A machine builder who equips one sawmill at a time needs an X-ray scanner feeding system for sawn timber. Its customers run two parallel board lines but can pay for only one scanner. That scanner must serve either line, while the boards are held steady and their travel is measured.

The mill's conveyors carry the boards at up to 500 m/min, 1,130 mm above the floor. The boards' guided edges are 5,114 mm apart, with the boards outward of them. At the scanner the conveyors leave a gap of 900 mm, and near it they stay 700 mm clear of the floor.

Cameras, X-ray source, shielding and control cabinet come from others. Operators must be able to see jammed splinters without opening the housing. Opening it must stop the scanner and its motion, to PL d (ISO 13849-1). The hall is dusty and full of chips, at 5 to 35 °C, and floors are uneven. Supply is 400 V three-phase and air at 6 bar.

A small steel fabrication shop builds five systems a year. Its mill takes work up to 1.2 m long, and dedicated tooling won't pay. The ex-works price aim is €90,000.

| Need | Target or limit |
|---|---|
| Scanning equipment carried | 1,200 kg |
| Clear opening round the board | at least 1,250 × 550 mm |
| Change of line | 60 s |
| Boards | 90 to 300 mm wide, 20 to 180 mm thick, from 2.5 m long |
| Local rise of a held board | 40 mm |
| Hold-down at each contact | 300 N |
| Thickness change, full range | 15 s |
| Step of travel measurement | 0.2 mm |
| Size, closed for work | 3.5 × 9.7 × 2.6 m high |
| Mass without scanning equipment | 3,600 kg |
| Motor power | 2,030 W |

---

**What the two lines ask for**

The scanner has to move about 5.2 m between lines within 60 s, so it needs roughly 100 mm/s. Equipment of 1,200 kg, a housing of about 290 kg and a carriage of about 220 kg (both estimates) put 16.8 kN on the track. The boards pass at 8.3 m/s, so whatever holds them must be light enough to follow their surface.

| Choice | Options | Outcome |
|---|---|---|
| Serving both lines | Fixed scanner, boards moved across | Fast boards must stop and shift 5.1 m; loses |
| | Scanner hung from overhead rails | Housing top 2,286 + carriage 152 + guide 50 + beam 152 = 2,640 mm; too high |
| | Scanner on a floor track | Chosen |
| Covering all thicknesses | One long swinging arm | 160 + 40 mm of rise in a 20° swing needs an arm of at least 200 / (2 sin 10°) = 576 mm; loses |
| | Whole head on air | About 100 kg must follow every ripple; loses |
| | Screw-lifted head with short arms | About 12 kg follows the board; chosen |
| Rollers | Driven | No motor power is left for them; loses |
| | Idle, pressing and measuring | Chosen |

**A straight track from a short mill**

Each of the two beams is a 152 mm H section, 8,430 mm long, on eight soles 1,158 mm apart. Close supports keep the beam shallow and the mass down. The housing's middle stands 84 mm off the carriage's. If only the four end blocks carry, and the equipment's mass is centred, the busier two take 14.6 × 829 / 1,490 / 2 + 0.5 = 4.6 kN each. A simple span then sags 4,600 × 1,158³ / (48 × 210,000 × 16.7 million) = 0.04 mm.

Neither beam nor carriage fits the mill. Contract milling works against the price, and rails bolted to raw welded steel would follow its distortion. The size 35 rails therefore lie on 2 mm of resin cast against a master bar, and the carriage sets on resin chocks over its six blocks. The scanner's feet stand within 91 mm of the end blocks along the track.

Jack screws level the soles and have about 25 mm left for hollows. Steel packers are then welded in to take the weight. They come in one thickness, so hollows need shims.

**Holding a fast board**

Each line has three rollers: one before the scan plane and two, 380 mm apart, after it, or the reverse if boards run the other way. The nearest rollers on the two sides are 2,218 mm apart, so a 2.5 m board is under at least one roller all the while it is scanned, and held on both sides of the scanner for 0.28 m of its run. Using one arm on each narrow station saves two arms per system.

The rollers lie 8 to 70 mm from the guided edge, so a 90 mm board covers them. A fence with flared ends leads the board in at the wide stations.

The arm is 175 mm long and works 3° above its lower stop. From there it can rise 175 × (sin 34° − sin 17°) = 47 mm. A 40 mm cylinder pushes on a horn of the arm. At 3.5 bar, less a tenth for friction, it gives 396 N × 123 / 140 = 348 N on the board at the low end of the swing, and slightly more at the top.

The roller's mid-plane lies between the two pivot bearings, which are 119 mm apart, so the load doesn't overhang the pivot. A polyurethane ring catches the arm when a board leaves. A steel dog stops it at the top before the piston reaches its cap.

A stop vents the stations, and with plain cylinders the raised arms would drop. A piloted check valve at each cylinder's lifting port keeps the air in. Even with all its 12 kg at the roller, the arm needs only 12 × 9.81 × 167 / 150 = 131 N, or 1.2 bar on the rod's side of the piston, and the regulator leaves at least 2 bar there. The arm's air valve feeds the lifting port at rest, so a stop doesn't open the check valve through its pilot. Held air leaks away in time, so a hand vent lets the arm down before service.

The aluminium roller has little inertia to spin up. A toothed belt turns a 5,000-pulse encoder on the pivot's axis, so one pulse is π × 170 / 5,000 = 0.11 mm.

**What each axis needs and gets**

| Axis | Needs | Has |
|---|---|---|
| Traverse | 1% friction 0.17 kN + 1,710 kg × 0.2 m/s² = 0.5 kN | 200 N m / 0.04 m = 5 kN, from 0.55 kW at 60:1 |
| Head lift | About 100 kg, 1 kN (estimate) | 2π × 20 N m × 0.3 / 0.006 m = 6 kN, from 0.37 kW at 10:1 |
| Swing arm | 300 N × 0.14 m = 42 N m low in the swing, 50 N m at the top | 396 N × 0.123 m = 49 N m low in the swing, 59 N m at the top |

The traverse motor has far more force than running needs, and the end stops pay for it. At its 7.5 kN peak, the buffer post sees about 7,500 × 346 / 29,000 = 90 MPa. The carriage slows 150 mm before a buffer, and a limit switch trips about 50 mm before it.

The lift's Tr30 × 6 screw holds the head without power. The overhang of two rollers pressing at 300 N loads each lift block with about 600 × 600 / 365 / 2 = 490 N. The lower switch stops the hanging roller 4 mm above the pass line. The switches slide on a rail to suit another site.

**A housing people can see into**

Painted sheet would hide splinters, so the skin is 5 mm acrylic on a welded steel frame. It cuts cleanly on the laser and bends hot over a simple form, but it scratches and gives no radiation protection.

Its M5 screws sit in 6.6 mm holes, with 0.8 mm to spare all round. A screw 850 mm from a panel's middle needs 850 × 58 × 10⁻⁶ × 15 K = 0.74 mm relative to steel.

Bulkheads and glass keep the tunnel's chips out of the camera bays, and a 35° chute leads them out. Each side is a lift-up door. It weighs about 18 kg and turns with 132 N m when open, against 2 × 750 N × 0.105 m = 158 N m from its struts.

That is a fifth in reserve, which lost gas pressure would use up. A self-locking sleeve on one strut of each door therefore holds the open door alone, until it is released by hand. It is rated for 2,600 N, twice the 132 / 0.105 = 1,257 N at rest, as the door's weight is an estimate and someone may push on it. At 2,514 N the thread of an M6 pin would bend with 2,514 × 8 / 10.7 = 1,880 MPa. The struts' pins are M8, with 2,514 × 8 / 26.5 = 760 MPa, and yield at 1,080 MPa.

**Making five a year**

| Pieces | Material | Process and what it asks |
|---|---|---|
| Track and carriage beams | S235 | Sawn flats, drilled and welded; no long milled faces |
| Stands, columns, heads | S235 | Cut plate and sawn tube, welded; rail and block seats milled afterwards |
| Scanner frame | S235; bezel's round bars S355 | Sawn tube and bent bar, welded |
| Shell | Acrylic | Laser-cut; bent hot where it turns a corner |
| Arm shafts, roller axles | C45 | Turned, with shoulders for the bearings |
| Rollers, hubs, pivot housings | Aluminium 6061-T6 | Turned |
| Lift bearing housings | S235 | Turned |
| Trough, brackets | S235 sheet | Laser-cut and folded |
| Belt covers | PETG | Printed on their face; 15 of each hand a year don't pay for a mould |

The columns' face plates are 947 mm tall, which fits the mill. Guides, rack, screws, gearmotors, cylinders, encoders and valves are bought.

**Feeding a moving scanner**

A cable chain beside the track carries the bus, motor, scanner and earth cables. Its bend radius is 118 / (2 sin 22.5°) = 154 mm, seven times the thickest cable, which must be rated for that bend in motion. At each head, cables and air tubes hang in a slack loop beside the column. Cables from the separate cabinet plug into each station and the track.

**Building and servicing it**

1. Level the track, cast the beds, and fit rails and racks.
2. Run on the blocks, lower the carriage, cast its chocks and set the pinion's mesh with the push screw.
3. Anchor the buffer posts, lay the chain, lift in the scanner and level it on its four screws, at 2.5 mm a turn.
4. Set the stands on their sliding feet; fit columns, screws and gearmotors, then heads and arms.

Screws on arms, rollers, couplings and pinion get threadlocker. Before work on a head, the hand vents on its cylinders let the arms down. An encoder belt is changed by removing its cover and slackening the encoder plate.

**Check against the brief**

The model that follows doesn't have the shielding's windows that I ask for below; they must be settled before the shielding is ordered.

| Target | Verdict |
|---|---|
| 1,200 kg equipment | Track and feet carry it by calculation: 4.6 kN a block, 0.04 mm sag, 15 MPa in the levelling screws at rest and, if the drive stops the carriage at its peak force, 7,500 × 1,490 / 1,710 / 4 × 71 / 477 = 243 MPa in bending, against 640 MPa; the housing's frame is to be calculated and tested, as its stress depends on where the equipment hangs |
| Opening | Met: 1,431 × 650 mm |
| Conveyor gap 900 mm | Met: the scanner is 782 mm deep over its bezels; the cable chain beside it reaches about 570 mm up, under the 700 mm |
| Change of line | Met: 5,191 / 100 = 52 s plus ramps |
| Board sizes | Met: from 75 mm wide, 11 to about 190 mm thick where the upper switch stops the head; a 2.5 m board is held on one side only as its ends are scanned |
| 40 mm rise | Met: 47 mm |
| 300 N hold-down | Met at both ends of the swing: 348 N or more at 3.5 bar |
| Contact and slip at 500 m/min | Missed by calculation: a roller waiting on its lower stop meets a board's end 7.5 mm too low and is thrown up at about 8.3 × 35 / 78 = 3.7 m/s. Stopping it takes 12 × 3.7² / 2 / 466 = 0.18 m, not 47 mm. Lowered onto the board at 60°/s instead, it lands 17 / 60 × 8.3 = 2.4 m late. Lighter arms or faster, earlier lowering must be worked out before release, then tested |
| Thickness change | Met: 160 / 14 = 11.4 s |
| Measuring step | Met: 0.11 mm |
| Size | Met: 3.20 × 8.75 × 2.36 m, including scanner travel and raised arms |
| Mass | Met on an estimate of 3,100 kg; to be weighed |
| Motor power | Met: 550 + 4 × 370 = 2,030 W |
| PL d on opening | Door switches are rated for it; the whole circuit's level is to be calculated, and the circuit tested, with the cabinet |
| 5 to 35 °C | Not shown for panel growth: heat takes 0.74 of the 0.8 mm even if fitted at 20 °C with centred screws, and damp swells acrylic too; the panels' holes must be widened |
| Chips and dust | Open: the doors' vents are bare 10 mm slots into the camera bays and need filters, which aren't in the model yet; to be tested with them |
| Splinters in view | Missed until the shielding is settled: the bare housing shows them, but shielding from others may block the view. It must have lead-glass windows toward the tunnel; their place, size and thickness have to be worked out with its maker, and their weight counts in the 1,200 kg |
| Uneven floor | Met for hollows up to about 25 mm under the track, with shims, and 50 mm under the stands' sliding feet |
| €90,000 | Not costed; bought parts and shop hours have to be priced first. Resin beds, idle rollers and single-arm stations serve it |

I accept one weak spot: the valves have no spare ports for later additions.

design.py (build123d, millimetres) builds the pieces and their assembly, and ends with product, the parts list, where each made piece names the folder of its shop programs. Its other words: bodies: what moves as one, the first standing still; joins: how the copies of a body hold; joints: a tree, each at 0 in the pose drawn; stops: copies that meet at the end of a range; loops: pins that close a linkage; couples: gears, screws, belts and cables; followers: pushed along until they touch; cables: drawn only; order: each copy with the way it comes from, and how far; show: about six seconds of the product at work; stands: false if it is held, hung or bolted down; mounted: what a wall, door or bench holds; carries: the load of its use; yearly: how many are made in a year; spec: the ratings, loads, sizes and flows of such a product; drives: what moves each axis; tools: tool points with their payload. Part 1 of 5:

FILE: design.py
"""Timber scanner feeding system: a scanner on a floor track between two wide and two narrow hold-down stations."""
import math
from collections import defaultdict, namedtuple
from contextlib import contextmanager
from functools import cache
from itertools import product as grid

from build123d import *


# ---------------------------------------------------------------- Sizes

# Stock: sheet and plate, and square tube
T2, T3, T5, T6, T8, T10, T13, T16, T19, T25 = 2.28, 3.04, 4.76, 6.35, 7.94, 9.53, 12.7, 15.88, 19.05, 25.4
TUBE, TUBE_WALL, THIN_ACRYLIC = 76.2, 4.76, 3
PITCH = {4: 0.7, 5: 0.8, 6: 1, 8: 1.25, 10: 1.5, 12: 1.75, 16: 2, 18: 1, 20: 2.5}
CLEAR = {4: 4.5, 5: 5.5, 6: 6.6, 8: 9, 10: 11, 12: 13.5, 16: 17.5, 20: 22}

# Track
TRACK, GAUGE = 8430, 520
BEAM, FLANGE_T, WEB_T = 152.4, 9.525, 9.525  # the H section is welded from flats, in two lengths
WEB_H = BEAM - 2 * FLANGE_T
SOLE, SOLE_Z, SOLE_PITCH, JACK_AT = 340, T19, 1158, 132
ANCHOR_X, ANCHOR_SLOT = 122, (64, 20)  # for M16 floor anchors with washers ISO 7093, 50 across
JACKS, BEAM_Z = list(grid((-JACK_AT, JACK_AT), repeat=2)), SOLE_Z + T25
BEAM_TOP = BEAM_Z + BEAM
PAD_W, PAD_T, PAD_L, RACK_BAR_W, RACK_BAR_T = 63.5, 12.7, 1680, 50.8, 15.875
BED_T = 2  # resin under the rails and on the blocks
RAIL_Z = BEAM_TOP + PAD_T + BED_T
TRACK_RIBS = [TRACK / 4 - 390 - k * 762 for k in range(6)]
TIES, TIE_BOLTS = (-3740, -1270, 1270, 3740), list(grid((-58, 58), (-36, 36)))
TIE_L = GAUGE - WEB_T - 2 * T10
Guide = namedtuple("Guide", "rail_w rail_h length pitch sink height block_w block_l holes tap")
TRACK_GUIDE = Guide(34, 29, 2800, 80, 12, 48, 100, 165, list(grid((-41, 41), (-31, 31))), 10)  # size 35
LIFT_GUIDE = Guide(28, 26, 940, 80, 12, 45, 60, 120, list(grid((-20, 20), (-30, 30))), 8)  # size 30
MODULE, PINION_TEETH, RACK_TEETH, RACK_W = 2, 40, 263, 24
RACK_L, PINION_R = RACK_TEETH * math.pi * MODULE, MODULE * PINION_TEETH / 2
RACKS, RACK_HOLES, RACK_HOLE_X = [(k - 1.5) * RACK_L for k in range(4)], range(-750, 751, 125), 14
RACK_DOWELS, DOWEL_D, DOWEL_L = (-690, 690), 6, 35
PINION_X, PINION_Y, PINION_W, PINION_L, PINION_DROP = 88, -471 * math.pi * MODULE, 28, 46, 57  # its tips pass 3 beside the rack bar
POST_Y, POST_H, POST_REACH, BUFFER_L = 4267, 400, 136.6, 40
TRAVEL = (-130, 6050)
TRACK_SWITCH, SWITCH_RISE, TRACK_SENSOR_Y = (-125, -4040), 87, -3860
SWITCH_SET = 5  # slots set each track switch to its cam, so far each way
SENSOR_X, SENSOR_RISE, FLAG_L, TRACK_CAM_L = -158, 21, 100, 170  # the cam trips its switch 50 before the buffer
LINE_FLAG_Y, LINE_FLAG_BOLTS = 520, ((52, -28), (52, 28))  # from the scanner's middle

# Cable chain and trough
CHAIN_X, CHAIN_W, LINK_H, LINK_PITCH, CHEEK, LINK_PIN = 505, 180, 96, 118, 9, 24
LINK_BEND, CAMBER, LOWER_LINKS, CHAIN_START = 45, 10, 30, -55
TROUGH_Z, TROUGH_W, TROUGH_H, TROUGH_L = 165, 194, 58, 1240
TROUGHS = [-2960 + k * TROUGH_L for k in range(3)]
TROUGH_HOLES, TROUGH_SCREW_X, TROUGH_ARM_BOLTS = (-575, 160, 480, 585), 40, ((-22, -24), (-22, 24))
TROUGH_ARMS = [TROUGHS[k] + TROUGH_HOLES[i] for k, i in ((0, 0), (0, 2), (1, 1), (2, 0), (2, 2))]
SPLICE_X, SPLICE_Y = 58, 20
ANGLE, TROUGH_ARM_X, TROUGH_ARM_L, CHAIN_END_L = 63.5, GAUGE / 2 + WEB_T / 2 + T8, 305, 75

# Carriage
CAR_Y, CAR_L, CAR_Z = -2960, 1950, RAIL_Z + TRACK_GUIDE.height + BED_T
CAR_TOP = CAR_Z + BEAM
CAR_BLOCKS, CAR_RIBS = (-745, 0, 745), (-850, -650, 0, 650, 850)
TOW_Z, CONDUIT_Y, CONDUIT_Z, CONDUIT_PITCH = TROUGH_Z + T2 + LINK_H / 2 + LINK_PITCH * (1 + math.sqrt(2)), -2990, 66, 92
TOW_BOLTS = list(grid((-80, 80), (-30, 30)))
CAR_HUB_Y, CONDUIT_EARTH, TRACK_EARTH_Y, STAND_EARTH = -220, ((-46, 20), (46, 20)), 320, (-90, -85)  # earth screws
DRIVE_Z, DRIVE_FLANGE, DRIVE_SEAT, DRIVE_PCD, DRIVE_AXIS, DRIVE_REACH = CAR_Z - T10, 160, 110, 130, 84, 50  # IEC flange FT130
MOTOR_PLATE, MOTOR_PLATE_BOLTS, MESH_SET, PUSH_LUG_X = (-125, -140, 100, 140), list(grid((-105, 80), (-120, 120))), 5, -50

# Scanner housing
SCAN_Y, SCAN_HALF, SCAN_BOTTOM, SCAN_TOP = -3044, 1215, 630, 2286
SLOPE, TOP_FLAT, BOTTOM_FLAT, CORNER_R = 50, 893, 945, 150
SCAN_TUBE, UPRIGHT_X, UPRIGHT_Y = 44.45, 303, 738
SCAN_FACE, SCAN_SIDE = UPRIGHT_X + SCAN_TUBE / 2, UPRIGHT_Y + SCAN_TUBE / 2
OPENING, PASS_LINE, BOARD_T = (1105, 1755), 1130, 50  # the board runs on the mill's own conveyor, 25 over the sill
SILL, RIM_D, BEZEL_D, SKIN = 25.4, 19.05, 12.7, 5
BEZEL_HALF, BEZEL_Z, BEZEL_CUT, BEZEL_R, BEZEL_OUT = 868, (925, 1950), 135, 90, 50.8
RAIL_LEVELS = (SCAN_BOTTOM + SCAN_TUBE / 2, SCAN_TOP - SCAN_TUBE / 2)
SILL_LEVELS = (OPENING[0] - SILL / 2, OPENING[1] + SILL / 2)
WING_SCREWS, PANEL_SCREWS = [(SCAN_BOTTOM + SCAN_TOP) / 2 + z for z in range(-640, 641, 320)], range(-680, 681, 340)
HOLD_DOWN, FOOT_CONE = 55, 44
STAY_Y, STAY_Z = 930, 2150
VENT, VENT_X, SKIN_SCREWS, SIDE_BARS = (250, 195), 152, (-220, 0, 220), (1030, 1820)
WINDOW_HALF, WINDOW_RIM, GLASS_T, BULKHEAD_HOLE_Z = 230, 13, 6, 700
SCAN_SLIT = (40, 650)  # bares the board's underside in the scan plane
CHUTE_X, CHUTE_R, CONDUIT_X, HOOD, HOOD_RAIL = 280, 15, -110, (290, 98, 115), 76

# Side doors. A spot on a side is one of its five flats, and the way from that flat's lower corner, or back from its upper one
UNDERSIDE, LOW_SLOPE, FLANK, TOP_SLOPE, ROOF = range(5)
DOOR_HALF, DOOR_RIB_D, DOOR_RAIL, DOOR_GAP, DOOR_SWING = 293, 25, (31.75, 9.525), 4, 80
DOOR_FOOT, DOOR_HEAD, RAIL_OFFSET = 105, -105, 18  # the seams on the two slopes, and the rails beside them
HINGE_X, HINGE_W, HINGE_RISE, HINGE_SCREWS, DOOR_SCREWS = 245, 60, 8, (-18, 18), (-110, 110)
STRUT_FOOT, STRUT_HEAD, STRUT_PIN_L, STRUT_BARREL = Vector(790, 1775), Vector(955, 2100), 16, (22, 240)
NAME_PLATE, NAME_PLATE_Z, RATING_PLATE_AT, DOOR_SWITCH_X = (380, 130), 1630, (-532, 1007), -170

# Stands
STAND_H, LEG_Z = 850, 68
FRAME_Z = STAND_H - T13 - TUBE
CLAMP_Z, JACK_OUT, SHOE_W, SHOE_D, SHOE_H = (110, 166), 28, 62, 52, 250
BRACE_Z, BRACE_W, BRACE_H, BRACE_BOLTS = 252, 31.75, 57.15, list(grid((-22, 22), (-44, 44)))
GUSSET_IN, GUSSET_BOLTS = 25, ((26, -50), (84, -50))

# Stations. rail: half the rails' gauge; reach: screw to the front plate's back; pivots: x of each arm; switch: the lower one's height
Kind = namedtuple("Kind", "name half front back rail reach pivots outriggers head_rows switch")
WIDE = Kind("Wide", 365, -330, 395, 142, 583, (-132, 248), (-140, 140), (1136, 1284, 1432), 1228)
NARROW = Kind("Narrow", 165, -200, 320, 95, 405, (-80,), (0,), (1217, 1432), 1165)
STATION_X, WIDE_Y, NARROW_Y = 1135, 1995, 2175

# Column, about the screw's axis; the head is toward -y
COLUMN_Z, COLUMN_TOP, COLUMN_FACE = STAND_H + T13, 1810, -58
COLUMN_BACK, CAP_TOP = COLUMN_FACE + T13, COLUMN_TOP + T13
FACE_OUT, CHEEK_OUT, CHEEK_BACK, CHEEK_TOP, CHEEK_KINK = 20, 14, 85, 55, 1350
WINDOW, RAIL_MID, STEADY_Z = (1125, 1740), 1338, 1085
LIFT, BLOCK_Z, LEAD = (-20, 260), (1020, 1385), 6
BASE_BOLTS, STOP_DEPTH = (0, 85), 34
SLIDE_BACK, SLIDE_Z, SLIDE_OUT, HEAD_BOLT_OUT = COLUMN_FACE - LIFT_GUIDE.height, (968, 1450), 68, 48
LIFT_STOPS = (SLIDE_Z[0] + LIFT[0] - T19, SLIDE_Z[0] + LIFT[1] + T19)
HEAD_FACE = SLIDE_BACK - T16 - T13
RAIL_SEAT, BLOCK_SEAT, BLOCK_SEAT_W, SKIM = T16 - T13, T19 - T16, 63, 1.4  # milled after welding: the depths of the seats, and what is faced off a plate
COLUMN_LAND, SLIDE_LAND, CLAMP_HOLE_Z = COLUMN_FACE - RAIL_SEAT, SLIDE_BACK + BLOCK_SEAT, (900, 1180, 1440, 1775)
NUT_Z, NUT_PCD, NUT_FACE_Y, THRUST_PCD, STEADY_PCD = 1291, 58, -38, 90, 72
PEDESTAL_TOP, PEDESTAL_X, PEDESTAL_D, PEDESTAL_BOLTS = 1928, 66, 112, list(grid((-100, 100), (-34, 34)))
PEDESTAL_Z = CAP_TOP + T10 - SKIM
PEDESTAL_H, COVER_SCREW_Z = PEDESTAL_TOP - T16 + SKIM - PEDESTAL_Z, 44
MOTOR_PCD, MOTOR_AXIS = 100, 72  # IEC flange 120
COUPLING_Z = 1878
GAUGE_Y, GAUGE_Z, GAUGE_L, MAGNET_Z = -10, 1330, 490, 1140
GAUGE_SCREWS = list(grid((-23, 23), (-145, 190)))
SWITCH_Y, SWITCH_Z, CAM_Z, SWITCH_HOLES, PLUNGE = -3, 1605, 1335, ((-15, -10), (15, -10)), 6
PLUNGER_TIP, PLUNGER_Z, CAM_PRESS = 57, 14, 4  # a switch trips at 2
LOWER_CAM_DROP = 18  # the lower switch trips at a lift of 62, with the hanging roller 4 over the pass line, and stays pressed below it
SWITCH_RAIL, SWITCH_RAIL_D, SWITCH_RAIL_WALL, SWITCH_RAIL_SCREWS = (1120, 1790), 10, 1.5, (1130, 1450, 1770)
TRAY_W, TRAY_D, WIRE, TRAY_TABS = 52, 30, 4, (60, 420)
LONG_TRAY, SHORT_TRAY, TRAY_EAR = 680, 470, 36
TRAY_Z, LOW_TRAY_Z = COLUMN_Z + 15, 575
BOX, BOX_SCREWS, BOX_BOLTS = (300, 200, 120), list(grid((-105, 105), (-75, 75))), ((-112, -32), (112, -32))
BOX_Z, BOX_BRACKET_W, BOX_BRACKET_H, BOX_FLANGE = 965, 284, 215, 56
WIDE_BOX, NARROW_BOX = (218, 335), (-20, 255)
RAIL_SCREWS, TERMINALS_AT, SIGNAL_TERMINALS_H = ((0, -84), (0, 84)), (-50, 35), 60
PANEL_AT, PANEL_BOLTS, PANEL_FLANGE = (200, 100), ((30, -30), (135, -30)), 50
PANEL_FITTINGS = {"Regulator": ((54, 387), (160, 387), (5, 243), (112, 243)), "Valve": ((55, 98), (170, 98))}
PANEL_BACK, TUBE_HOLES = {"Shutoff valve": ((110, 110), (150, 310))}, ((62, 168), (58, 301))  # for the supply and for the nozzle
WING_AT, WING_BOLTS = (25, 1155), ((15, 30), (15, 400))
WING_FITTINGS = {"Regulator": ((238, 398), (352, 398)), "Valve": ((268, 255),), "Shutoff valve": ((245, 96), (374, 245)), "Air filter": ((368, 110),)}
FITTING_HOLES = dict.fromkeys(("Regulator", "Air filter"), ((-27, 14), (27, 14))) | dict.fromkeys(("Valve", "Shutoff valve"), ((0, -26), (0, 8)))
SHELF_Z, HUB_HOLES = 1037, ((-58, 0), (58, 0))
CELL_HOLES, NOZZLE_HOLES = ((-17, 0), (17, 0)), ((-24, 0), (24, 0))

# Head and swing arm. On the arm, x runs from pivot to roller and z from its back face to the front
OUTRIGGER_Z, PIVOT_Z, ARM_GAP = 1358, 1262, 44
ARM_L, ARM_DROOP, SWING = 175, 37, 20
HORN, CYLINDER_EYE, ARM_STOP = (192, 102), (-23, 192), (-78, 35)  # the arm meets its stops, and squeezes the ring, before the piston meets a cap
HOUSING_PCD, HUB_PCD, ARM_PCD = 106, 102, 54
PIVOT_BEARINGS, ROLLER_BEARINGS = (-150, -31), (-19.3, 5.7)
ROLLER_D, ROLLER_W, ROLLER_Z = 170, 60, -69.3
LINE_Y = WIDE_Y + WIDE.reach + T13 + ARM_GAP + ROLLER_Z + ROLLER_W / 2
BELT_Z, PULLEY_TEETH, PULLEY_D, BRIDGE_Z, COVER_Z = 72, 30, 46.9, 100, 96  # T5 belt, 500 long
BRIDGE_SCREWS, COVER_SCREWS, ENCODER_PCD = ((-10, 44), (10, 44)), ((76, 61), (112, 61)), 48
STROKE, CYLINDER_Z, EYE_L = 60, 29.6, 50

# Bored seats; a spigot that is centred by one is SLIP smaller
MOTOR_SEAT, PILOT_SEAT, THRUST_SEAT, STEADY_SEAT, NUT_SEAT, HOUSING_SEAT, HUB_SEAT, SHAFT_SEAT, SLIP = 80, 108, 76, 44, 42, 88, 86, 25, 0.1
N7, K6, G6 = -0.02, 0.01, -0.02  # tight in a housing, tight on a shaft, sliding on a shaft
FLOAT = 2  # the screw's housings have this much play, and are lined up with the nut before their screws are tightened

X, Y, Z = Vector(1, 0, 0), Vector(0, 1, 0), Vector(0, 0, 1)
SIDES = (-1, 1)
ON_BASE = (Align.CENTER, Align.CENTER, Align.MIN)
STEEL, ROD_STEEL, SHAFT_STEEL, ALUMINIUM = "mild steel S235", "structural steel S355", "steel C45", "aluminium 6061-T6"
BLACK, GREY, PALE, WHITE, BLUE = "#19191a paint", "#45443f paint", "#b4b2b0 paint", "#cdcdcd paint", "#1f6cb4 plastic"
BRIGHT, BLACK_PLASTIC, GREY_PLASTIC, EARTH = "zinc steel", "#1b1b1c plastic", "#45443f plastic", "#55702a plastic"

# ---------------------------------------------------------------- Features

pieces = {}


def title(make):
    return make.__name__[5:].replace("_", " ").capitalize()


def made(material=STEEL, finish=BLACK, **more):
    """Enters a piece that the shop makes in the parts list."""
    def enter(make):
        pieces[title(make)] = {"folder": make.__name__[5:], "material": material, "finish": finish, **more}
        return cache(make)
    return enter


def bought(what, finish=BRIGHT, material="steel", **more):
    """Enters a bought piece in the parts list."""
    def enter(make):
        pieces[title(make)] = {"bought": what, "material": material, "finish": finish, **more}
        return cache(make)
    return enter


def threads(d, depth, way, points, pitch=None, male=False):
    return [{"male": male, "d": d, "pitch": pitch or PITCH[d], "from": list(Vector(p)), "to": list(Vector(p) + way * depth)} for p in points]


def polar(r, angle):
    return r * math.cos(math.radians(angle)), r * math.sin(math.radians(angle))


def circle_of(pcd, count=4, start=45):
    return [polar(pcd / 2, start + k * 360 / count) for k in range(count)]


def level(points, z):
    return [(x, y, z) for x, y in points]


def outline(*corners, mode=Mode.ADD):
    """Adds a polygon to the sketch; a corner is (x, y) or (x, y, radius)."""
    with BuildSketch(mode=Mode.PRIVATE) as shape:
        Polygon(*[c[:2] for c in corners], align=None)
        for corner in corners:
            if len(corner) > 2:
                fillet(shape.vertices().sort_by_distance((*corner[:2], 0))[0], corner[2])
    add(shape.sketch, mode=mode)


def patch(x0, y0, x1, y1, r=0, mode=Mode.ADD):
    """Adds a rectangle between two corners to the sketch."""
    with Locations(((x0 + x1) / 2, (y0 + y1) / 2)):
        if r:
            RectangleRounded(abs(x1 - x0), abs(y1 - y0), r, mode=mode)
        else:
            Rectangle(abs(x1 - x0), abs(y1 - y0), mode=mode)


def holes(d, points=((0, 0),)):
    with Locations(*points):
        Circle(d / 2, mode=Mode.SUBTRACT)


def slots(length, width, points, angle=0, mode=Mode.SUBTRACT):
    with Locations(*points):
        SlotOverall(length, width, rotation=angle, mode=mode)


def block(x0, x1, y0, y1, z0, z1, mode=Mode.ADD):
    with Locations(((x0 + x1) / 2, (y0 + y1) / 2, (z0 + z1) / 2)):
        Box(abs(x1 - x0), abs(y1 - y0), abs(z1 - z0), mode=mode)


def boss(d, length, way=Z, points=((0, 0, 0),), mode=Mode.ADD):
    add([Solid.make_cylinder(d / 2, length, Plane(Vector(p), z_dir=way)) for p in points], mode=mode)


def drill(d, depth, way=Z, points=((0, 0, 0),)):
    boss(d, depth, way, points, Mode.SUBTRACT)


def tap_drill(d):
    return round(d - PITCH[d] + 0.01, 1)


def blind_tap(d, depth, way, points):
    """A blind thread with its pilot hole, three pitches deeper."""
    drill(d, depth, way, points)
    drill(tap_drill(d), depth + 3 * PITCH[d], way, points)


def contour(start, steps, inside=False, edge=0.5):
    """(radius, z) along a turned face; a step is (diameter, length), and every outer corner has a lead-in chamfer."""
    points, z, out = [], start, -1 if inside else 1
    for k, (d, length) in enumerate(steps):
        r = d / 2
        first = k == 0 or out * (d - steps[k - 1][0]) > 2 * edge
        last = k == len(steps) - 1 or out * (d - steps[k + 1][0]) > 2 * edge
        points += [(r - out * edge, z), (r, z + edge)] if first else [(r, z)]
        z += length
        points += [(r, z - edge), (r - out * edge, z)] if last else [(r, z)]
    return points


def lathe(start, outside, bore=()):
    """Revolves stepped diameters about z, from start upward."""
    outer = contour(start, outside)
    inner = contour(start, bore, True) if bore else [(0, start), (0, outer[-1][1])]
    with BuildSketch(Plane.XZ, mode=Mode.PRIVATE) as half:
        Polygon(*outer, *inner[::-1], align=None)
    revolve(half.sketch, Axis.Z)


def box_tube(length, w=TUBE, h=TUBE, wall=TUBE_WALL, start=0):
    """Rectangular tube along z."""
    with BuildSketch(Plane.XY.offset(start), mode=Mode.PRIVATE) as section:
        RectangleRounded(w, h, wall + 1)
        RectangleRounded(w - 2 * wall, h - 2 * wall, 1, mode=Mode.SUBTRACT)
    extrude(section.sketch, length)


def mitre(z, keep):
    """Cuts at 45 degrees through the axis at z; the side toward +x is the long one."""
    split(bisect_by=Plane((0, 0, z), z_dir=(1, 0, keep)), keep=Keep.TOP)


def channel(width, height, t):
    """Sketches a folded U with its back on y = 0 and an inside radius of one thickness."""
    half = width / 2
    outline((-half, height), (-half, 0, 2 * t), (half, 0, 2 * t), (half, height), (half - t, height), (half - t, t, t), (t - half, t, t), (t - half, height))


def foot_flange(x0, x1, reach, t):
    """The bend and foot under an upright sheet whose back is y = 0; the foot points to -y."""
    with BuildSketch(Plane.YZ.offset(x0), mode=Mode.PRIVATE) as section:
        outline((0, 4 * t), (0, 0, 2 * t), (-reach, 0), (-reach, t), (-t, t, t), (-t, 4 * t))
    extrude(section.sketch, x1 - x0)


def rail_holes(guide):
    count = int((guide.length - 40) // guide.pitch) + 1
    return [(k - (count - 1) / 2) * guide.pitch for k in range(count)]


def on_head(point):
    """A point of the arm, as it lies from the pivot on the head's front plate."""
    return tuple(Vector(point).rotate(Axis.Z, -ARM_DROOP))[:2]


CYLINDER_L = math.dist(CYLINDER_EYE, on_head(HORN))

# ---------------------------------------------------------------- Standard parts

STANDARD = {"Bolt": "ISO4017", "Cap screw": "ISO4762", "Button screw": "ISO7380", "Flush screw": "ISO10642", "Set screw": "ISO4026", "Nut": "ISO4032", "Thin nut": "ISO4035", "Washer": "ISO7089"}
WASHER = {5: (5.3, 10, 1), 6: (6.4, 12, 1.6), 10: (10.5, 20, 2), 12: (13, 24, 2.5)}
FLATS = {5: 8, 6: 10, 8: 13, 10: 16, 12: 18, 16: 24, 18: 24, 20: 30}
BOLT_HEAD = {6: 4, 8: 5.3, 10: 6.4, 12: 7.5, 16: 10, 20: 12.5}
NUT_HEIGHT = {5: 4.7, 12: 10.8, 16: 14.8, 20: 18}
CAP_HEAD = {4: (7, 3), 5: (8.5, 4), 6: (10, 5), 8: (13, 6), 10: (16, 8), 12: (18, 10)}
BUTTON_HEAD = {5: (9.5, 2.75, 3), 6: (10.5, 3.3, 4), 10: (17.5, 5.5, 6)}


def hexagon(flats, z, height, mode=Mode.ADD):
    with BuildSketch(Plane.XY.offset(z), mode=Mode.PRIVATE) as section:
        RegularPolygon(flats / 2, 6, major_radius=False)
    extrude(section.sketch, height, mode=mode)


def make_bolt(d, length):
    with BuildPart() as p:
        hexagon(FLATS[d], 0, BOLT_HEAD[d])
        boss(d, length, -Z)
    return p.part


def make_cap_screw(d, length):
    head, key = CAP_HEAD[d]
    with BuildPart() as p:
        boss(head, d)
        boss(d, length, -Z)
        hexagon(key, 0.45 * d, d, Mode.SUBTRACT)
    return p.part


def make_button_screw(d, length):
    head, height, key = BUTTON_HEAD[d]
    with BuildPart() as p:
        boss(head, 0.3 * height)
        with Locations((0, 0, 0.3 * height)):
            Cone(head / 2, 0.7 * key, 0.7 * height, align=ON_BASE)
        boss(d, length, -Z)
        hexagon(key, 0.35 * height, height, Mode.SUBTRACT)
    return p.part


def make_flush_screw(d, length):
    with BuildPart() as p:
        with Locations((0, 0, -0.62 * d)):
            Cone(d / 2, 1.12 * d, 0.62 * d, align=ON_BASE)
        boss(d, length, -Z)
        hexagon(5, -3.5, 3.5, Mode.SUBTRACT)
    return p.part


def make_set_screw(d, length):
    with BuildPart() as p:
        boss(d, length, -Z)
        hexagon(d / 2, -d / 2, d / 2, Mode.SUBTRACT)
    return p.part


def make_nut(d, height=None):
    with BuildPart() as p:
        hexagon(FLATS[d], 0, height or NUT_HEIGHT[d])
        drill(d, 2 * d)
    return p.part


def make_thin_nut(d):
    return make_nut(d, d / 2)


@bought("high hexagon locknut DIN 6330 M20", grams=110, threads=threads(20, 30, Z, [(0, 0, 0)]))
def make_jack_locknut():
    return make_nut(20, 30)


def ring(bore, outside, width):
    with BuildPart() as p:
        boss(outside, width)
        drill(bore, width)
    return p.part


def make_washer(d):
    return ring(*WASHER[d])


@bought(f"ISO2338 {DOWEL_D}x{DOWEL_L}")
def make_rack_dowel():
    with BuildPart() as p:
        boss(DOWEL_D, DOWEL_L)
    return p.part


@bought("toothed lock washer DIN 6798 A 6.4", grams=0.4)
def make_toothed_washer():
    return ring(6.4, 11, 0.7)


@bought("ring terminal for the earth wire, hole 6.4, 4 to 6 mm2", material="copper", grams=2)
def make_earth_lug():
    with BuildPart() as p:
        boss(12, 1)
        block(-3, 3, 0, 20, 0, 1)
        boss(5.5, 10, Y, [(0, 10, 3)])
        drill(6.4, 1)
    return p.part


@bought("sealed ball bearing 6207-2RS C3, 35 x 72 x 17", grams=100)
def make_arm_bearing_inner():
    return ring(35, 47, 17)


@bought("sealed ball bearing 6207-2RS C3, 35 x 72 x 17", grams=190)
def make_arm_bearing_outer():
    return ring(47.1, 72, 17)


@bought("angular contact ball bearing 7204, matched pair, 20 x 47 x 28", grams=80)
def make_thrust_bearing_inner():
    return ring(20, 31, 28)


@bought("angular contact ball bearing 7204, matched pair, 20 x 47 x 28", grams=140)
def make_thrust_bearing_outer():
    return ring(31.1, 47, 28)


@bought("sealed ball bearing 6004-2RS, 20 x 42 x 12", grams=28)
def make_steady_bearing_inner():
    with BuildPart() as p:
        boss(27, 12)
        boss(36, 5, Z, [(0, 0, 3.5)])  # the row of balls
        drill(20, 12)
    return p.part


@bought("sealed ball bearing 6004-2RS, 20 x 42 x 12", grams=41)
def make_steady_bearing_outer():
    with BuildPart() as p:
        boss(42, 12)
        drill(36.1, 5.1, Z, [(0, 0, 3.45)])
        drill(27.1, 12)
    return p.part


def rail_section(guide, play=0, mode=Mode.ADD):
    w, h = guide.rail_w / 2 + play, guide.rail_h
    side = [(w, 0), (w, h - 16), (w - 3, h - 13), (w - 3, h - 9), (w, h - 6), (w, h - 2), (w - 2, h + play)]
    outline(*side, *[(-x, y) for x, y in side[::-1]], mode=mode)


def guide_rail(guide):
    with BuildPart() as p:
        with BuildSketch(Plane.XZ):
            rail_section(guide)
        extrude(amount=guide.length / 2, both=True)
        mouths = [(0, y, guide.rail_h) for y in rail_holes(guide)]
        drill(CLEAR[8], guide.rail_h, -Z, mouths)
        drill(14, guide.sink, -Z, mouths)
    return p.part


def guide_block(guide):
    w, l = guide.block_w / 2, guide.block_l / 2
    with BuildPart() as p:
        block(-w, w, 16 - l, l - 16, 7, guide.height)
        block(2 - w, w - 2, -l, l, 7, guide.height - 3)  # end caps with wipers
        with BuildSketch(Plane.XZ):
            rail_section(guide, 0.05)
        extrude(amount=l, both=True, mode=Mode.SUBTRACT)
        drill(guide.tap, 17, -Z, level(guide.holes, guide.height))
    return p.part


def block_threads(guide):
    return threads(guide.tap, 17, -Z, level(guide.holes, guide.height))


def brake_motor(box_turn):
    """The motor of a gearmotor, along +x; box_turn swings the terminal box about it."""
    with BuildPart() as terminal_box:
        with BuildSketch(Plane.XY.offset(70)):
            patch(208, -50, 345, 50, 10)
        extrude(amount=60)
        chamfer(terminal_box.edges().group_by(Axis.Z)[-1], 5)
        with BuildSketch(Plane.XY.offset(114)):  # the lid's seam
            patch(200, -60, 350, 60)
            patch(209, -49, 344, 49, 9, Mode.SUBTRACT)
        extrude(amount=1.5, mode=Mode.SUBTRACT)
        boss(9, 2, Z, level(grid((221, 332), (-37, 37)), 130))  # its screws
        block(225, 330, -38, 38, 58, 70)
        boss(24, 108, Y, [(x, -54, 94) for x in (236, 277, 318)])
    with BuildPart() as p:
        boss(108, 16, X, [(54, 0, 0)])
        boss(88, 20, X, [(70, 0, 0)])
        boss(120, 16, X, [(88, 0, 0)])
        with BuildSketch(Plane.YZ.offset(104)):  # finned stator
            RectangleRounded(124, 124, 26)
            with PolarLocations(62, 4), GridLocations(1, 14, 1, 5):
                Rectangle(8, 5, mode=Mode.SUBTRACT)
        extrude(amount=186)
        with BuildSketch(Plane.YZ.offset(290)) as cowl:  # over brake, fan and encoder
            Rectangle(134, 134)
            chamfer(cowl.vertices(), 26)
        extrude(amount=108)
        extrude(p.faces().sort_by(Axis.X)[-1], 30, taper=24)
        with BuildSketch(Plane.YZ.offset(398)), PolarLocations(66, 4, 45), GridLocations(1, 12, 1, 3):  # ribs at the cowl's corners
            Rectangle(16, 4)
        extrude(amount=24)
        with BuildSketch(Plane.YZ.offset(428)), GridLocations(1, 12, 1, 6):
            Rectangle(66, 5)
        extrude(amount=-3, mode=Mode.SUBTRACT)
        add(Rot(box_turn, 0, 0) * terminal_box.part)
    return p.part


def mesh_tray(length, ears, lean=0):
    """Wire tray along y, open toward +z; with lean, its upper half falls back by so much."""
    half, top, kink = TRAY_W / 2, TRAY_D, CHEEK_KINK - TRAY_Z
    drop = lambda y: -lean * max(y - kink, 0) / (length - kink)
    with BuildPart() as hoop:
        with BuildLine():
            FilletPolyline((-half, 0, top), (-half, 0, WIRE / 2), (half, 0, WIRE / 2), (half, 0, top), radius=5)
        with BuildSketch(Plane((-half, 0, top))):
            Circle(WIRE / 2)
        sweep()
    with BuildPart() as p:
        hoops = round(length / 95)
        with Locations(*[(0, y, drop(y)) for y in (4 + k * (length - 8) / hoops for k in range(hoops + 1))]):
            add(hoop.part)
        for x, z in ((3 - half, top - 4), (-12, 5), (12, 5), (half - 3, top - 4)):
            with BuildLine():
                if lean:
                    FilletPolyline((x, 0, z), (x, kink, z), (x, length, z - lean), radius=100)
                else:
                    Line((x, 0, z), (x, length, z))
            with BuildSketch(Plane((x, 0, z), z_dir=Y)):
                Circle(WIRE / 2 - 0.2)
            sweep()
        for y in TRAY_TABS:  # fixing clips
            block(min(-12, ears[0] - 7), max(12, ears[-1] + 7), y - 9, y + 9, 0, 4.5)
        drill(CLEAR[5], 5, Z, level(grid(ears, TRAY_TABS), 0))
    return p.part


@bought("wire mesh cable tray 50 x 30 x 930 with clips", grams=520)
def make_motor_tray():
    return mesh_tray(930, [0], 29)


@bought("wire mesh cable tray 50 x 30 x 680 with clips", grams=390)
def make_long_tray():
    return mesh_tray(LONG_TRAY, [0, TRAY_EAR])


@bought("wire mesh cable tray 50 x 30 x 470 with clips", grams=280)
def make_short_tray():
    return mesh_tray(SHORT_TRAY, [-TRAY_EAR, 0, TRAY_EAR])


LIMIT_SWITCH = "roller plunger limit switch 24 V"


@bought(LIMIT_SWITCH, BLUE, "PA6", grams=170)
def make_limit_switch():
    with BuildPart() as p:
        with BuildSketch():
            patch(-28, -35, 28, 30, 5)
        extrude(amount=32)
        block(-12, 12, -36.5, -35, PLUNGER_Z - 12, PLUNGER_Z + 12)
        boss(16, 76, X, [(-38, 0, 16)])  # a gland, and a blanking plug opposite
        drill(CLEAR[5], 32, Z, level(SWITCH_HOLES, 0))
        drill(7.1, 18, Y, [(0, -39, PLUNGER_Z)])
    return p.part


@bought(LIMIT_SWITCH, grams=15)
def make_switch_plunger():
    with BuildPart() as p:
        boss(14, 8, Z, [(0, 7 - PLUNGER_TIP, PLUNGER_Z - 4)])
        boss(7, 29 - PLUNGE, Y, [(0, 7 - PLUNGER_TIP, PLUNGER_Z)])
    return p.part


HUB = "fieldbus sensor module IP67, 24 V, with five plugs for bus, 500 kHz counter, SSI and digital inputs"
HUB_PORTS = [(x, 16, 22) for x in range(-40, 41, 20)]


@bought(HUB, PALE, "PA6", grams=220, threads=threads(12, 8, -Y, HUB_PORTS, 1))
def make_sensor_hub():
    with BuildPart() as p:
        with BuildSketch():
            patch(-66, -16, 66, 16, 8)
            holes(CLEAR[4], HUB_HOLES)
        extrude(amount=14)
        block(-50, 50, -16, 16, 14, 32)
        drill(10, 6, -Z, [(x, 0, 32) for x, *_ in HUB_PORTS])
        drill(12, 10, -Y, HUB_PORTS)  # M12 sockets
    return p.part


@bought(HUB, BLUE, "PA6", grams=30, threads=threads(12, 8, -Y, HUB_PORTS, 1, True))
def make_hub_plugs():
    with BuildPart() as p:
        block(-48, 48, 16, 18, 15, 29)
        boss(13, 16, Y, HUB_PORTS)
        boss(12, 8, -Y, HUB_PORTS)
    return p.part


# ---------------------------------------------------------------- Track

@made(threads=threads(20, T25, Z, level(JACKS, 0)))
def make_sole_plate():
    with BuildPart() as p:
        with BuildSketch():
            RectangleRounded(SOLE, SOLE, 6)
            holes(20, JACKS)
            slots(*ANCHOR_SLOT, [(s * ANCHOR_X, 0) for s in SIDES], 90)
        extrude(amount=T25)
    return p.part


@made()
def make_sole_packer():  # takes the weight off the jack bolts once the track is level
    with BuildPart() as p:
        with BuildSketch():
            RectangleRounded(BEAM, 220, 6)
        extrude(amount=SOLE_Z)
    return p.part


@made()
def make_track_flange():
    with BuildPart() as p:
        Box(BEAM, TRACK / 2, FLANGE_T, align=ON_BASE)
    return p.part


@made()
def make_track_web():
    with BuildPart() as p:
        with BuildSketch():
            Rectangle(WEB_H, TRACK / 2)
            with Locations((0, TRACK / 4)):
                holes(10, [(z, tie + y) for tie in TIES[:2] for y, z in TIE_BOLTS])
                holes(8, [(z, arm + y) for arm in TROUGH_ARMS for y, z in TROUGH_ARM_BOLTS])
                holes(6, [(0, -TRACK_EARTH_Y)])
        extrude(amount=WEB_T / 2, both=True)
    return p.part


@made()
def make_beam_rib():
    w, h = (BEAM - WEB_T) / 2, WEB_H / 2
    with BuildPart() as p:
        with BuildSketch():
            outline((0, 10 - h), (10, -h), (w, -h), (w, h), (10, h), (0, h - 10))
        extrude(amount=T10 / 2, both=True)
    return p.part


@made()
def make_rail_pad():  # its joints lie 560 from the rails'
    with BuildPart() as p:
        with BuildSketch():
            Rectangle(PAD_W, PAD_L)
            holes(8, [(0, y) for y in rail_holes(TRACK_GUIDE) if abs(y) < PAD_L / 2])
        extrude(amount=PAD_T)
    return p.part


RESIN = "steel-filled epoxy chocking resin"


@bought(RESIN + " for a rail bed", "#3a3a3c plastic", "epoxy", grams=2100)
def make_rail_bed():
    """Seat and reference edge for three rails, cast against a ground master bar that is lined up by laser to 0.03."""
    half = TRACK_GUIDE.rail_w / 2
    with BuildPart() as p:  # the beam is too long to mill after welding
        with BuildSketch(Plane.XZ):
            patch(-half - 8, 0, half + 8, BED_T)
            patch(-half - 8, 0, -half, BED_T + 3)
        extrude(amount=1.5 * TRACK_GUIDE.length, both=True)
        drill(CLEAR[8], BED_T, Z, [(0, k * TRACK_GUIDE.length + y, 0) for k in (-1, 0, 1) for y in rail_holes(TRACK_GUIDE)])
    return p.part


@bought(RESIN + " for a chock", "#3a3a3c plastic", "epoxy", grams=50)
def make_block_chock():
    """Sets under the levelled carriage before the screws are tightened, so that no block is forced out of line."""
    with BuildPart() as p:  # the carriage is too long to mill after welding
        with BuildSketch():
            Rectangle(TRACK_GUIDE.block_w, 130)
            holes(CLEAR[10], TRACK_GUIDE.holes)
        extrude(amount=BED_T)
    return p.part


@made()
def make_rack_bar():  # drilled from a jig that rides on the rail, so that the racks run parallel to it
    x = PINION_X + PINION_R + RACK_HOLE_X - (GAUGE - BEAM - RACK_BAR_W) / 2
    with BuildPart() as p:
        with BuildSketch():
            Rectangle(RACK_BAR_W, 1640)
            holes(6, [(x, y) for y in RACK_HOLES])
            holes(DOWEL_D, [(x, y) for y in RACK_DOWELS])
        extrude(amount=RACK_BAR_T)
    return p.part


@made()
def make_track_tie():
    with BuildPart() as p:
        box_tube(TIE_L)
    return p.part


@made()
def make_tie_plate():
    with BuildPart() as p:
        with BuildSketch():
            RectangleRounded(150, 106, 6)
            holes(CLEAR[10], [*TIE_BOLTS, (0, 0)])
        extrude(amount=T10)
    return p.part


@bought("linear guide size 35, rail and flanged blocks with oil reservoirs", grams=17600)
def make_track_rail():
    return guide_rail(TRACK_GUIDE)


@bought("linear guide size 35, rail and flanged blocks with oil reservoirs", grams=2060, threads=block_threads(TRACK_GUIDE))
def make_track_block():
    return guide_block(TRACK_GUIDE)


@bought("hardened rack and pinion set, module 2, 40 teeth", "blackened steel", grams=6700)
def make_rack():  # the pitch line is x = 0
    pitch, lean = math.pi * MODULE, math.tan(math.radians(20))
    tip, root = pitch / 4 - MODULE * lean - 0.05, pitch / 4 + 1.25 * MODULE * lean - 0.05
    flank = ((1.25 * MODULE, -root), (-MODULE, -tip), (-MODULE, tip), (1.25 * MODULE, root))
    teeth = [(x, (k + 0.5) * pitch - RACK_L / 2 + y) for k in range(RACK_TEETH) for x, y in flank]
    back, end = RACK_W - MODULE, RACK_L / 2
    with BuildPart() as p:
        with BuildSketch():
            Polygon((back, -end), (1.25 * MODULE, -end), *teeth, (1.25 * MODULE, end), (back, end), align=None)
            holes(CLEAR[6], [(RACK_HOLE_X, y) for y in RACK_HOLES])
            holes(DOWEL_D, [(RACK_HOLE_X, y) for y in RACK_DOWELS])
        extrude(amount=RACK_W, dir=Z)
    return p.part


@bought("hardened rack and pinion set, module 2, 40 teeth", "blackened steel", grams=1150)
def make_pinion():
    base = PINION_R * math.cos(math.radians(20))
    involute = lambda r: math.degrees(math.tan(math.acos(min(base / r, 1))) - math.acos(min(base / r, 1)))
    half = lambda r: 87 / PINION_TEETH + involute(PINION_R) - involute(r)
    radii = [PINION_R + k * MODULE for k in (-1.25, 0, 1)]
    with BuildPart() as p:
        with BuildSketch():
            with BuildLine():
                for k in range(PINION_TEETH):
                    at, step = k * 360 / PINION_TEETH, 360 / PINION_TEETH
                    rise, fall = ([polar(r, at + s * half(r)) for r in radii] for s in SIDES)
                    ThreePointArc(*rise)
                    Line(rise[-1], fall[-1])
                    ThreePointArc(*fall)
                    Line(fall[0], polar(radii[0], at + step - half(radii[0])))
            make_face()
        extrude(amount=PINION_W)
        boss(55, PINION_L)
        drill(30, PINION_L)
        block(0, 18.3, -4, 4, 0, PINION_L, Mode.SUBTRACT)
    return p.part


@made()
def make_post_foot():
    with BuildPart() as p:
        with BuildSketch():
            patch(-80, -85, 80, 40, 6)
            holes(CLEAR[16], [*grid((-58, 58), (-62, 16)), (0, 0)])  # for M16 floor anchors
        extrude(amount=T16)
    return p.part


@made()
def make_buffer_post():
    with BuildPart() as p:
        box_tube(POST_H)
        mitre(POST_H - T16 - TUBE / 2, -1)
    return p.part


@made()
def make_buffer_arm():
    with BuildPart() as p:
        box_tube(POST_REACH + TUBE)
        mitre(POST_REACH, -1)
    return p.part


@made()
def make_post_gusset():
    with BuildPart() as p:
        with BuildSketch():
            outline((0, 0), (42, 0), (42, 10), (8, 150), (0, 150))
        extrude(amount=T8 / 2, both=True)
    return p.part


@made()
def make_buffer_seat():
    with BuildPart() as p:
        with BuildSketch():
            RectangleRounded(TUBE, TUBE, 4)
            holes(10)
        extrude(amount=T13)
    return p.part


@bought("rubber buffer 60 x 40 with M10 stud", "black rubber", "rubber", grams=180, threads=threads(10, 12, -Z, [(0, 0, 0)], male=True))
def make_buffer():
    with BuildPart() as p:
        boss(60, BUFFER_L)
        fillet(p.edges().sort_by(Axis.Z)[-1], 8)
        boss(10, 12, -Z)
    return p.part


@made()
def make_switch_plate():
    with BuildPart() as p:
        with BuildSketch():
            patch(-29, -34, 29, 30, 4)
            slots(CLEAR[5] + 2 * SWITCH_SET, CLEAR[5], SWITCH_HOLES, 90)
        extrude(amount=T5)
    return p.part


@made()
def make_switch_stand():
    with BuildPart() as p:
        with BuildSketch():
            outline((-95, 0), (-25, 0), (25, 50), (25, SWITCH_RISE), (-24, SWITCH_RISE), (-24, 48), (-95, 12))
        extrude(amount=T6)
    return p.part


@made()
def make_sensor_post():
    with BuildPart() as p:
        with BuildSketch():
            patch(-22, 0, 22, SENSOR_RISE)
        extrude(amount=T10)
    return p.part


@made(threads=threads(18, T10, Z, [(0, 0, 0)]))
def make_sensor_lug():
    with BuildPart() as p:
        with BuildSketch():
            outline((-42, -22), (22, -22, 8), (22, 22, 8), (-42, 22))
            holes(18)
        extrude(amount=T10)
    return p.part


@bought("inductive proximity switch M18x1, range 8, 24 V", grams=60, threads=threads(18, 44, Z, [(0, 0, -14)], male=True))
def make_proximity_switch():
    with BuildPart() as p:
        lathe(-24, [(12, 10), (18, 44)])
    return p.part


@bought("fail-safe inductive door switch M18x1, range 8, two OSSD outputs, PL d, 24 V", grams=60, threads=threads(18, 44, Z, [(0, 0, -14)], male=True))
def make_door_switch():
    return make_proximity_switch()


@bought("flat locknut M18x1", grams=8, threads=threads(18, 4, Z, [(0, 0, 0)]))
def make_sensor_locknut():
    return make_nut(18, 4)


SPLICE_SCREWS = list(grid((-SPLICE_X, SPLICE_X), (-SPLICE_Y, SPLICE_Y)))
SPLICE_HOLES = [(x, math.copysign(TROUGH_L / 2, y) - y) for x, y in SPLICE_SCREWS]


@made()
def make_trough():
    with BuildPart() as p:
        with BuildSketch(Plane.XZ):
            channel(TROUGH_W, TROUGH_H, T2)
        extrude(amount=TROUGH_L / 2, both=True)
        drill(CLEAR[6], T2, Z, [(s * TROUGH_SCREW_X, y, 0) for s in SIDES for y in TROUGH_HOLES])
        drill(CLEAR[6], T2, Z, level(SPLICE_HOLES, 0))
    return p.part


@made()
def make_trough_splice():
    with BuildPart() as p:
        with BuildSketch():
            RectangleRounded(TROUGH_W - 10, 2 * SPLICE_Y + 24, 4)
            holes(6, SPLICE_SCREWS)
        extrude(amount=T8)
    return p.part


@made()
def make_trough_arm():
    with BuildPart() as p:
        with BuildSketch():
            outline((0, 0), (ANGLE, 0), (ANGLE, T6), (T6, T6), (T6, ANGLE), (0, ANGLE))
        extrude(amount=TROUGH_ARM_L)
        drill(6, T6, Y, [(ANGLE - 10, 0, CHAIN_X - TROUGH_ARM_X + s * TROUGH_SCREW_X) for s in SIDES])
    return p.part


@made()
def make_trough_arm_plate():
    with BuildPart() as p:
        with BuildSketch():
            patch(-38, -42, 62, 52, 5)
            holes(CLEAR[8], TROUGH_ARM_BOLTS)
        extrude(amount=T8)
    return p.part


CHAIN = "cable chain, polyamide, 140 x 78 inside, pitch 118, with end brackets and their strain-relief clamps"
CHAIN_CABLES, CLAMP_DROP = ((-32, 8), (0, 12), (42, 22), (-54, 6)), -22  # place and diameter of bus, motor, scanner and earth cable
CHAIN_OUT, CHAIN_IN = CHAIN_W / 2, CHAIN_W / 2 - 2 * CHEEK - 0.3


def chain_cheeks(y, way, length, outer):
    """The two cheeks round a pin at y, running on by length; the outer pair has the eyes, the inner pair the pins."""
    x = CHAIN_OUT - CHEEK if outer else CHAIN_IN
    for s in SIDES:
        boss(LINK_H, CHEEK, X * s, [(s * x, y, 0)])
        block(s * x, s * (x + CHEEK), y, y + way * length, -LINK_H / 2, LINK_H / 2)
        if outer:
            drill(LINK_PIN + 0.2, CHEEK, X * s, [(s * x, y, 0)])
        else:
            boss(LINK_PIN, 2 * CHEEK, X * s, [(s * x, y, 0)])


@bought(CHAIN, BLACK_PLASTIC, "PA6", grams=480)
def make_chain_link():
    middle, h = LINK_PITCH / 2, LINK_H / 2
    with BuildPart() as p:
        chain_cheeks(0, -1, middle + 10, True)
        chain_cheeks(-LINK_PITCH, 1, middle + 10, False)
        for s in SIDES:
            block(s * (CHAIN_IN - 1), s * CHAIN_OUT, -middle - 10, 10 - middle, -h, h)
        block(0.5 - CHAIN_IN, CHAIN_IN - 0.5, -middle - 38, 38 - middle, h - 5, h)  # lid
        block(0.5 - CHAIN_IN, CHAIN_IN - 0.5, -middle - 16, 16 - middle, 5 - h, 11 - h)  # crossbar
    return p.part


@bought(CHAIN, BLACK_PLASTIC, "PA6", grams=300)
def make_chain_fixed_end():
    with BuildPart() as p:
        chain_cheeks(0, 1, CHAIN_END_L, False)
        block(-CHAIN_IN, CHAIN_IN, 35, CHAIN_END_L, -LINK_H / 2, 8 - LINK_H / 2)
        block(-CHAIN_IN, CHAIN_IN, CHAIN_END_L - 12, CHAIN_END_L, -LINK_H / 2, 0)
        for x, d in CHAIN_CABLES:
            drill(d + 0.4, 12, -Y, [(x, CHAIN_END_L, CLAMP_DROP)])
        drill(CLEAR[6], 8, Z, [(s * TROUGH_SCREW_X, TROUGH_ARMS[-1] - CHAIN_START, -LINK_H / 2) for s in SIDES])
    return p.part


@bought(CHAIN, BLACK_PLASTIC, "PA6", grams=380, threads=threads(8, 20, Y, [(x, -CHAIN_END_L, z) for x, z in TOW_BOLTS]))
def make_chain_moving_end():
    with BuildPart() as p:
        chain_cheeks(0, -1, CHAIN_END_L, True)
        block(-CHAIN_OUT, CHAIN_OUT, -CHAIN_END_L, -52, -LINK_H / 2, LINK_H / 2)
        for x, d in CHAIN_CABLES:
            drill(d + 0.4, CHAIN_END_L, -Y, [(x, 0, 0)])
        drill(8, 20, Y, [(x, -CHAIN_END_L, z) for x, z in TOW_BOLTS])
    return p.part


INLET_SCREWS = [(s * TROUGH_SCREW_X, 0) for s in SIDES]
INLET_GLAND_Z, INLET_LEADS = 24, range(-51, 52, 17)


@bought("modular connector size 24B, supply inlet 400 V 16 A and 24 V DC: earth, 12 power and 24 signal contacts, bus and fibre modules, keyed, in a surface housing with cable glands",
        "#3a3a3c paint", "aluminium", grams=750, threads=threads(6, 10, Z, level(INLET_SCREWS, 0)))
def make_track_inlet():
    with BuildPart() as p:
        with BuildSketch():
            RectangleRounded(140, 56, 6)
        extrude(amount=62)
        block(-52, 52, -17, 17, 46, 62, Mode.SUBTRACT)
        boss(2.5, 12, Z, level(grid((-46, -39, -30, -23), (-10, 0, 10)), 46))  # power
        boss(1.6, 12, Z, level(grid((-11, -5, 5, 11), range(-10, 11, 4)), 46))  # signal
        boss(11, 12, Z, [(26, 0, 46), (42, 0, 46)])  # bus and fibre
        drill(6, 10, Z, level(INLET_SCREWS, 0))
        for s, entries in ((-1, CHAIN_CABLES), (1, [(x, 6) for x in INLET_LEADS])):
            for x, d in entries:
                boss(d + 9, 14, Y * s, [(x, s * 28, INLET_GLAND_Z)])
                drill(d + 0.2, 26, Y * s, [(x, s * 16, INLET_GLAND_Z)])
    return p.part


# ---------------------------------------------------------------- Carriage

SEATS = [SCAN_Y - CAR_Y + s * UPRIGHT_Y for s in SIDES]
HOLD_DOWN_X = UPRIGHT_X - GAUGE / 2


@made()
def make_carriage_bottom_flange():
    with BuildPart() as p:
        with BuildSketch():
            Rectangle(BEAM, CAR_L)
            holes(CLEAR[10], [(x, at + y) for at in CAR_BLOCKS for x, y in TRACK_GUIDE.holes])
            holes(10, [(x, SCAN_Y + LINE_FLAG_Y - CAR_Y + y) for x, y in LINE_FLAG_BOLTS])
        extrude(amount=FLANGE_T)
    return p.part


@made()
def make_carriage_top_flange():
    with BuildPart() as p:
        with BuildSketch():
            Rectangle(BEAM, CAR_L)
            holes(CLEAR[16], [(HOLD_DOWN_X, y - s * HOLD_DOWN) for s, y in zip(SIDES, SEATS)])
        extrude(amount=FLANGE_T)
    return p.part


@made()
def make_carriage_web():
    with BuildPart() as p:
        with BuildSketch():
            Rectangle(WEB_H, CAR_L)
        extrude(amount=WEB_T / 2, both=True)
    return p.part


@made()
def make_carriage_cross_beam():
    with BuildPart() as p:
        box_tube(GAUGE - BEAM, BEAM, BEAM, T6)
    return p.part


@made()
def make_scanner_seat():
    with BuildPart() as p:
        with BuildSketch():
            patch(-68, -120, 72, 70, 5)
            holes(CLEAR[16], [(HOLD_DOWN_X, -HOLD_DOWN)])
        extrude(amount=T13)
    return p.part


@made()
def make_bumper_plate():
    with BuildPart() as p:
        with BuildSketch():
            patch(-BEAM / 2, 0, BEAM / 2, BEAM + 24, 5)
        extrude(amount=T13)
    return p.part


@made()
def make_track_cam():  # passes beside its switch
    with BuildPart() as p:
        with BuildSketch():
            outline((0, 0), (TRACK_CAM_L, 0), (TRACK_CAM_L + 25, 12, 3), (TRACK_CAM_L + 25, 24, 3), (0, 50))
        extrude(amount=T10)
    return p.part


@made()
def make_position_flag():  # passes 4 over the proximity switch that slows the carriage 150 before a buffer
    with BuildPart() as p:
        with BuildSketch():
            patch(-50, -18, FLAG_L, 18, 4)
        extrude(amount=T10)
    return p.part


@made()
def make_line_flag():  # stands over a proximity switch when the scanner is centred on a line; its slots give 8 each way
    reach = GAUGE / 2 + SENSOR_X + 14
    with BuildPart() as p:
        with BuildSketch():
            outline((36, -54, 5), (70, -54, 5), (82, -12, 8), (reach, -12, 2), (reach, 12, 2), (82, 12, 8), (70, 54, 5), (36, 54, 5))
            slots(CLEAR[10] + 16, CLEAR[10], LINE_FLAG_BOLTS, 90)
        extrude(amount=T10)
    return p.part

@made()
def make_drive_plate():  # the motor plate slides under it to set the mesh
    with BuildPart() as p:
        with BuildSketch():
            patch(-204, -145, 204, 145, 6)
            slots(DRIVE_FLANGE + 4 + 2 * MESH_SET, DRIVE_FLANGE + 4, [(PINION_X, 0)])
            slots(CLEAR[12] + 2 * MESH_SET, CLEAR[12], [(PINION_X + x, y) for x, y in MOTOR_PLATE_BOLTS])
            patch(PUSH_LUG_X - 95, -40, PUSH_LUG_X, 40, 6, Mode.SUBTRACT)
        extrude(amount=T10)
    return p.part


@made()
def make_motor_plate():
    with BuildPart() as p:
        with BuildSketch():
            patch(*MOTOR_PLATE, 8)
            holes(DRIVE_SEAT)
            holes(CLEAR[8], circle_of(DRIVE_PCD))
            holes(12, MOTOR_PLATE_BOLTS)
        extrude(amount=T13)
    return p.part


@made()
def make_push_lug():  # its screw feeds the motor plate toward the rack, and backs it against the teeth
    with BuildPart() as p:
        with BuildSketch():
            RectangleRounded(56, 44, 4)
            holes(12)
        extrude(amount=T13)
    return p.part


@made(finish=BRIGHT)
def make_pinion_washer():  # clamps the pinion against its shaft's shoulder
    return ring(CLEAR[10], 44, T5)


GUARD_W, GUARD_D, GUARD_H = 150, 105, 52


@made()
def make_pinion_guard():  # open toward the rack, 8 short of its teeth
    with BuildPart() as p:
        with BuildSketch():
            channel(GUARD_W, GUARD_D, T5)
        extrude(amount=GUARD_H)
    return p.part


TRAVERSE_DRIVE = "bevel gear motor 400 V 0.55 kW 60:1, gear size 240 N m, with brake, thermal protector and absolute encoder"


@bought(TRAVERSE_DRIVE, BLACK, "aluminium", grams=21000, threads=threads(8, 16, Z, level(circle_of(DRIVE_PCD), 0)))
def make_traverse_gearmotor():
    motor = brake_motor(-90)
    with BuildPart() as p:
        lathe(-3.5, [(DRIVE_SEAT - SLIP, 3.5), (DRIVE_FLANGE, 16), (112, 6)])
        with BuildSketch(Plane.XY.offset(22)):  # gear case
            outline((-85, -85, 50), (105, -85, 12), (105, 85, 12), (-85, 85, 50))
        extrude(amount=124)
        add(Pos(DRIVE_REACH, 0, DRIVE_AXIS) * motor)
        drill(8, 16, Z, level(circle_of(DRIVE_PCD), 0))
        drill(40.1, 123.6, Z, [(0, 0, -3.5)])
    return p.part


@bought(TRAVERSE_DRIVE, grams=1500, threads=threads(10, 24, Z, [(0, 0, 1 - PINION_DROP)]))
def make_traverse_output():
    end = 1 - PINION_DROP
    with BuildPart() as p:
        lathe(end, [(30, PINION_L - 1), (40, PINION_DROP - PINION_L + 120)])
        block(0, 18, -4, 4, end + 2, end + 42)  # key, DIN 6885
        blind_tap(10, 24, Z, [(0, 0, end)])  # DIN 332
    return p.part


@made()
def make_tow_plate():
    mid, inner = TOW_Z - CAR_TOP, GAUGE / 2 - 60 - CHAIN_X
    with BuildPart() as p:
        with BuildSketch():
            outline((inner, 0), (inner + 130, 0), (-CHAIN_OUT - 5, mid - 52), (CHAIN_OUT + 5, mid - 52, 5), (CHAIN_OUT + 5, mid + 52, 5), (-CHAIN_OUT - 30, mid + 52, 20), (inner, 25))
            patch(-66, mid - 38, 66, mid + 38, 8, Mode.SUBTRACT)
            holes(CLEAR[8], [(x, mid + z) for x, z in TOW_BOLTS])
        extrude(amount=T10)
    return p.part


@made()
def make_conduit_plate():
    with BuildPart() as p:
        with BuildSketch():
            outline((-150, 0), (150, 0), (150, 108, 15), (-150, 108, 15))
            holes(50.4, [(k * CONDUIT_PITCH, CONDUIT_Z) for k in (-1, 0, 1)])
            holes(6, CONDUIT_EARTH)
        extrude(amount=T6)
    return p.part


@bought("cable gland M50 with reducing or blanking insert and locknut", BLACK_PLASTIC, "PA6", grams=90, threads=threads(50, 16, -Z, [(0, 0, 0)], 1.5, True))
def make_conduit_gland():
    with BuildPart() as p:
        lathe(-16, [(50, 16), (70, 10), (60, 8), (68, 34), (54, 8)], [(36, 76)])
    return p.part


@bought("cable gland M50 with reducing or blanking insert and locknut", BLACK_PLASTIC, "PA6", grams=15, threads=threads(50, 8, Z, [(0, 0, 0)], 1.5))
def make_gland_ring():
    with BuildPart() as p:
        hexagon(60, 0, 8)
        drill(50, 8)
    return p.part


@made()
def make_hub_plate():
    with BuildPart() as p:
        with BuildSketch():
            Rectangle(140, WEB_H)
            holes(4, [(x, y + 10) for x, y in HUB_HOLES])
        extrude(amount=T6)
    return p.part


# ---------------------------------------------------------------- Scanner housing
# A clear shell with a lift-up door at each side: cameras, X-ray source, and their light and radiation shields are another product

def side_line(inset):
    """Corners (y, z) of one side of the octagon, from the floor round to the roof, inset from the frame's outside."""
    rise, flat, steep = math.tan(math.radians(SLOPE)), math.tan(math.radians(SLOPE / 2)), math.tan(math.radians(45 - SLOPE / 2))
    low, high = SCAN_BOTTOM + (SCAN_HALF - BOTTOM_FLAT) * rise, SCAN_TOP - (SCAN_HALF - TOP_FLAT) * rise
    return [(SCAN_SIDE, SCAN_BOTTOM + inset), (BOTTOM_FLAT - inset * flat, SCAN_BOTTOM + inset), (SCAN_HALF - inset, low + inset * steep),
            (SCAN_HALF - inset, high - inset * steep), (TOP_FLAT - inset * flat, SCAN_TOP - inset), (SCAN_SIDE, SCAN_TOP - inset)]


BEZEL_RISE = BEZEL_CUT * math.tan(math.radians(SLOPE))
BEZEL_LINE = [(0, BEZEL_Z[0]), (BEZEL_HALF - BEZEL_CUT, BEZEL_Z[0]), (BEZEL_HALF, BEZEL_Z[0] + BEZEL_RISE),
              (BEZEL_HALF, BEZEL_Z[1] - BEZEL_RISE), (BEZEL_HALF - BEZEL_CUT, BEZEL_Z[1]), (0, BEZEL_Z[1])]
UPRIGHT_Z, UPRIGHT_L = SCAN_BOTTOM + T25, SCAN_TOP - SCAN_BOTTOM - 2 * T25
LONG_L, CROSS_L = 2 * UPRIGHT_Y - SCAN_TUBE, 2 * UPRIGHT_X - SCAN_TUBE
SIDE, SKIN_HALF, RIM_X, RIB_X = [Vector(c) for c in side_line(0)], SCAN_FACE + SKIN, SCAN_FACE - RIM_D / 2, DOOR_HALF + T10 / 2
VENT_AT, WING_INSET = (LOW_SLOPE, 253), 12
DOOR_SILLS = (LOW_SLOPE, DOOR_FOOT - RAIL_OFFSET), (TOP_SLOPE, DOOR_HEAD + RAIL_OFFSET)
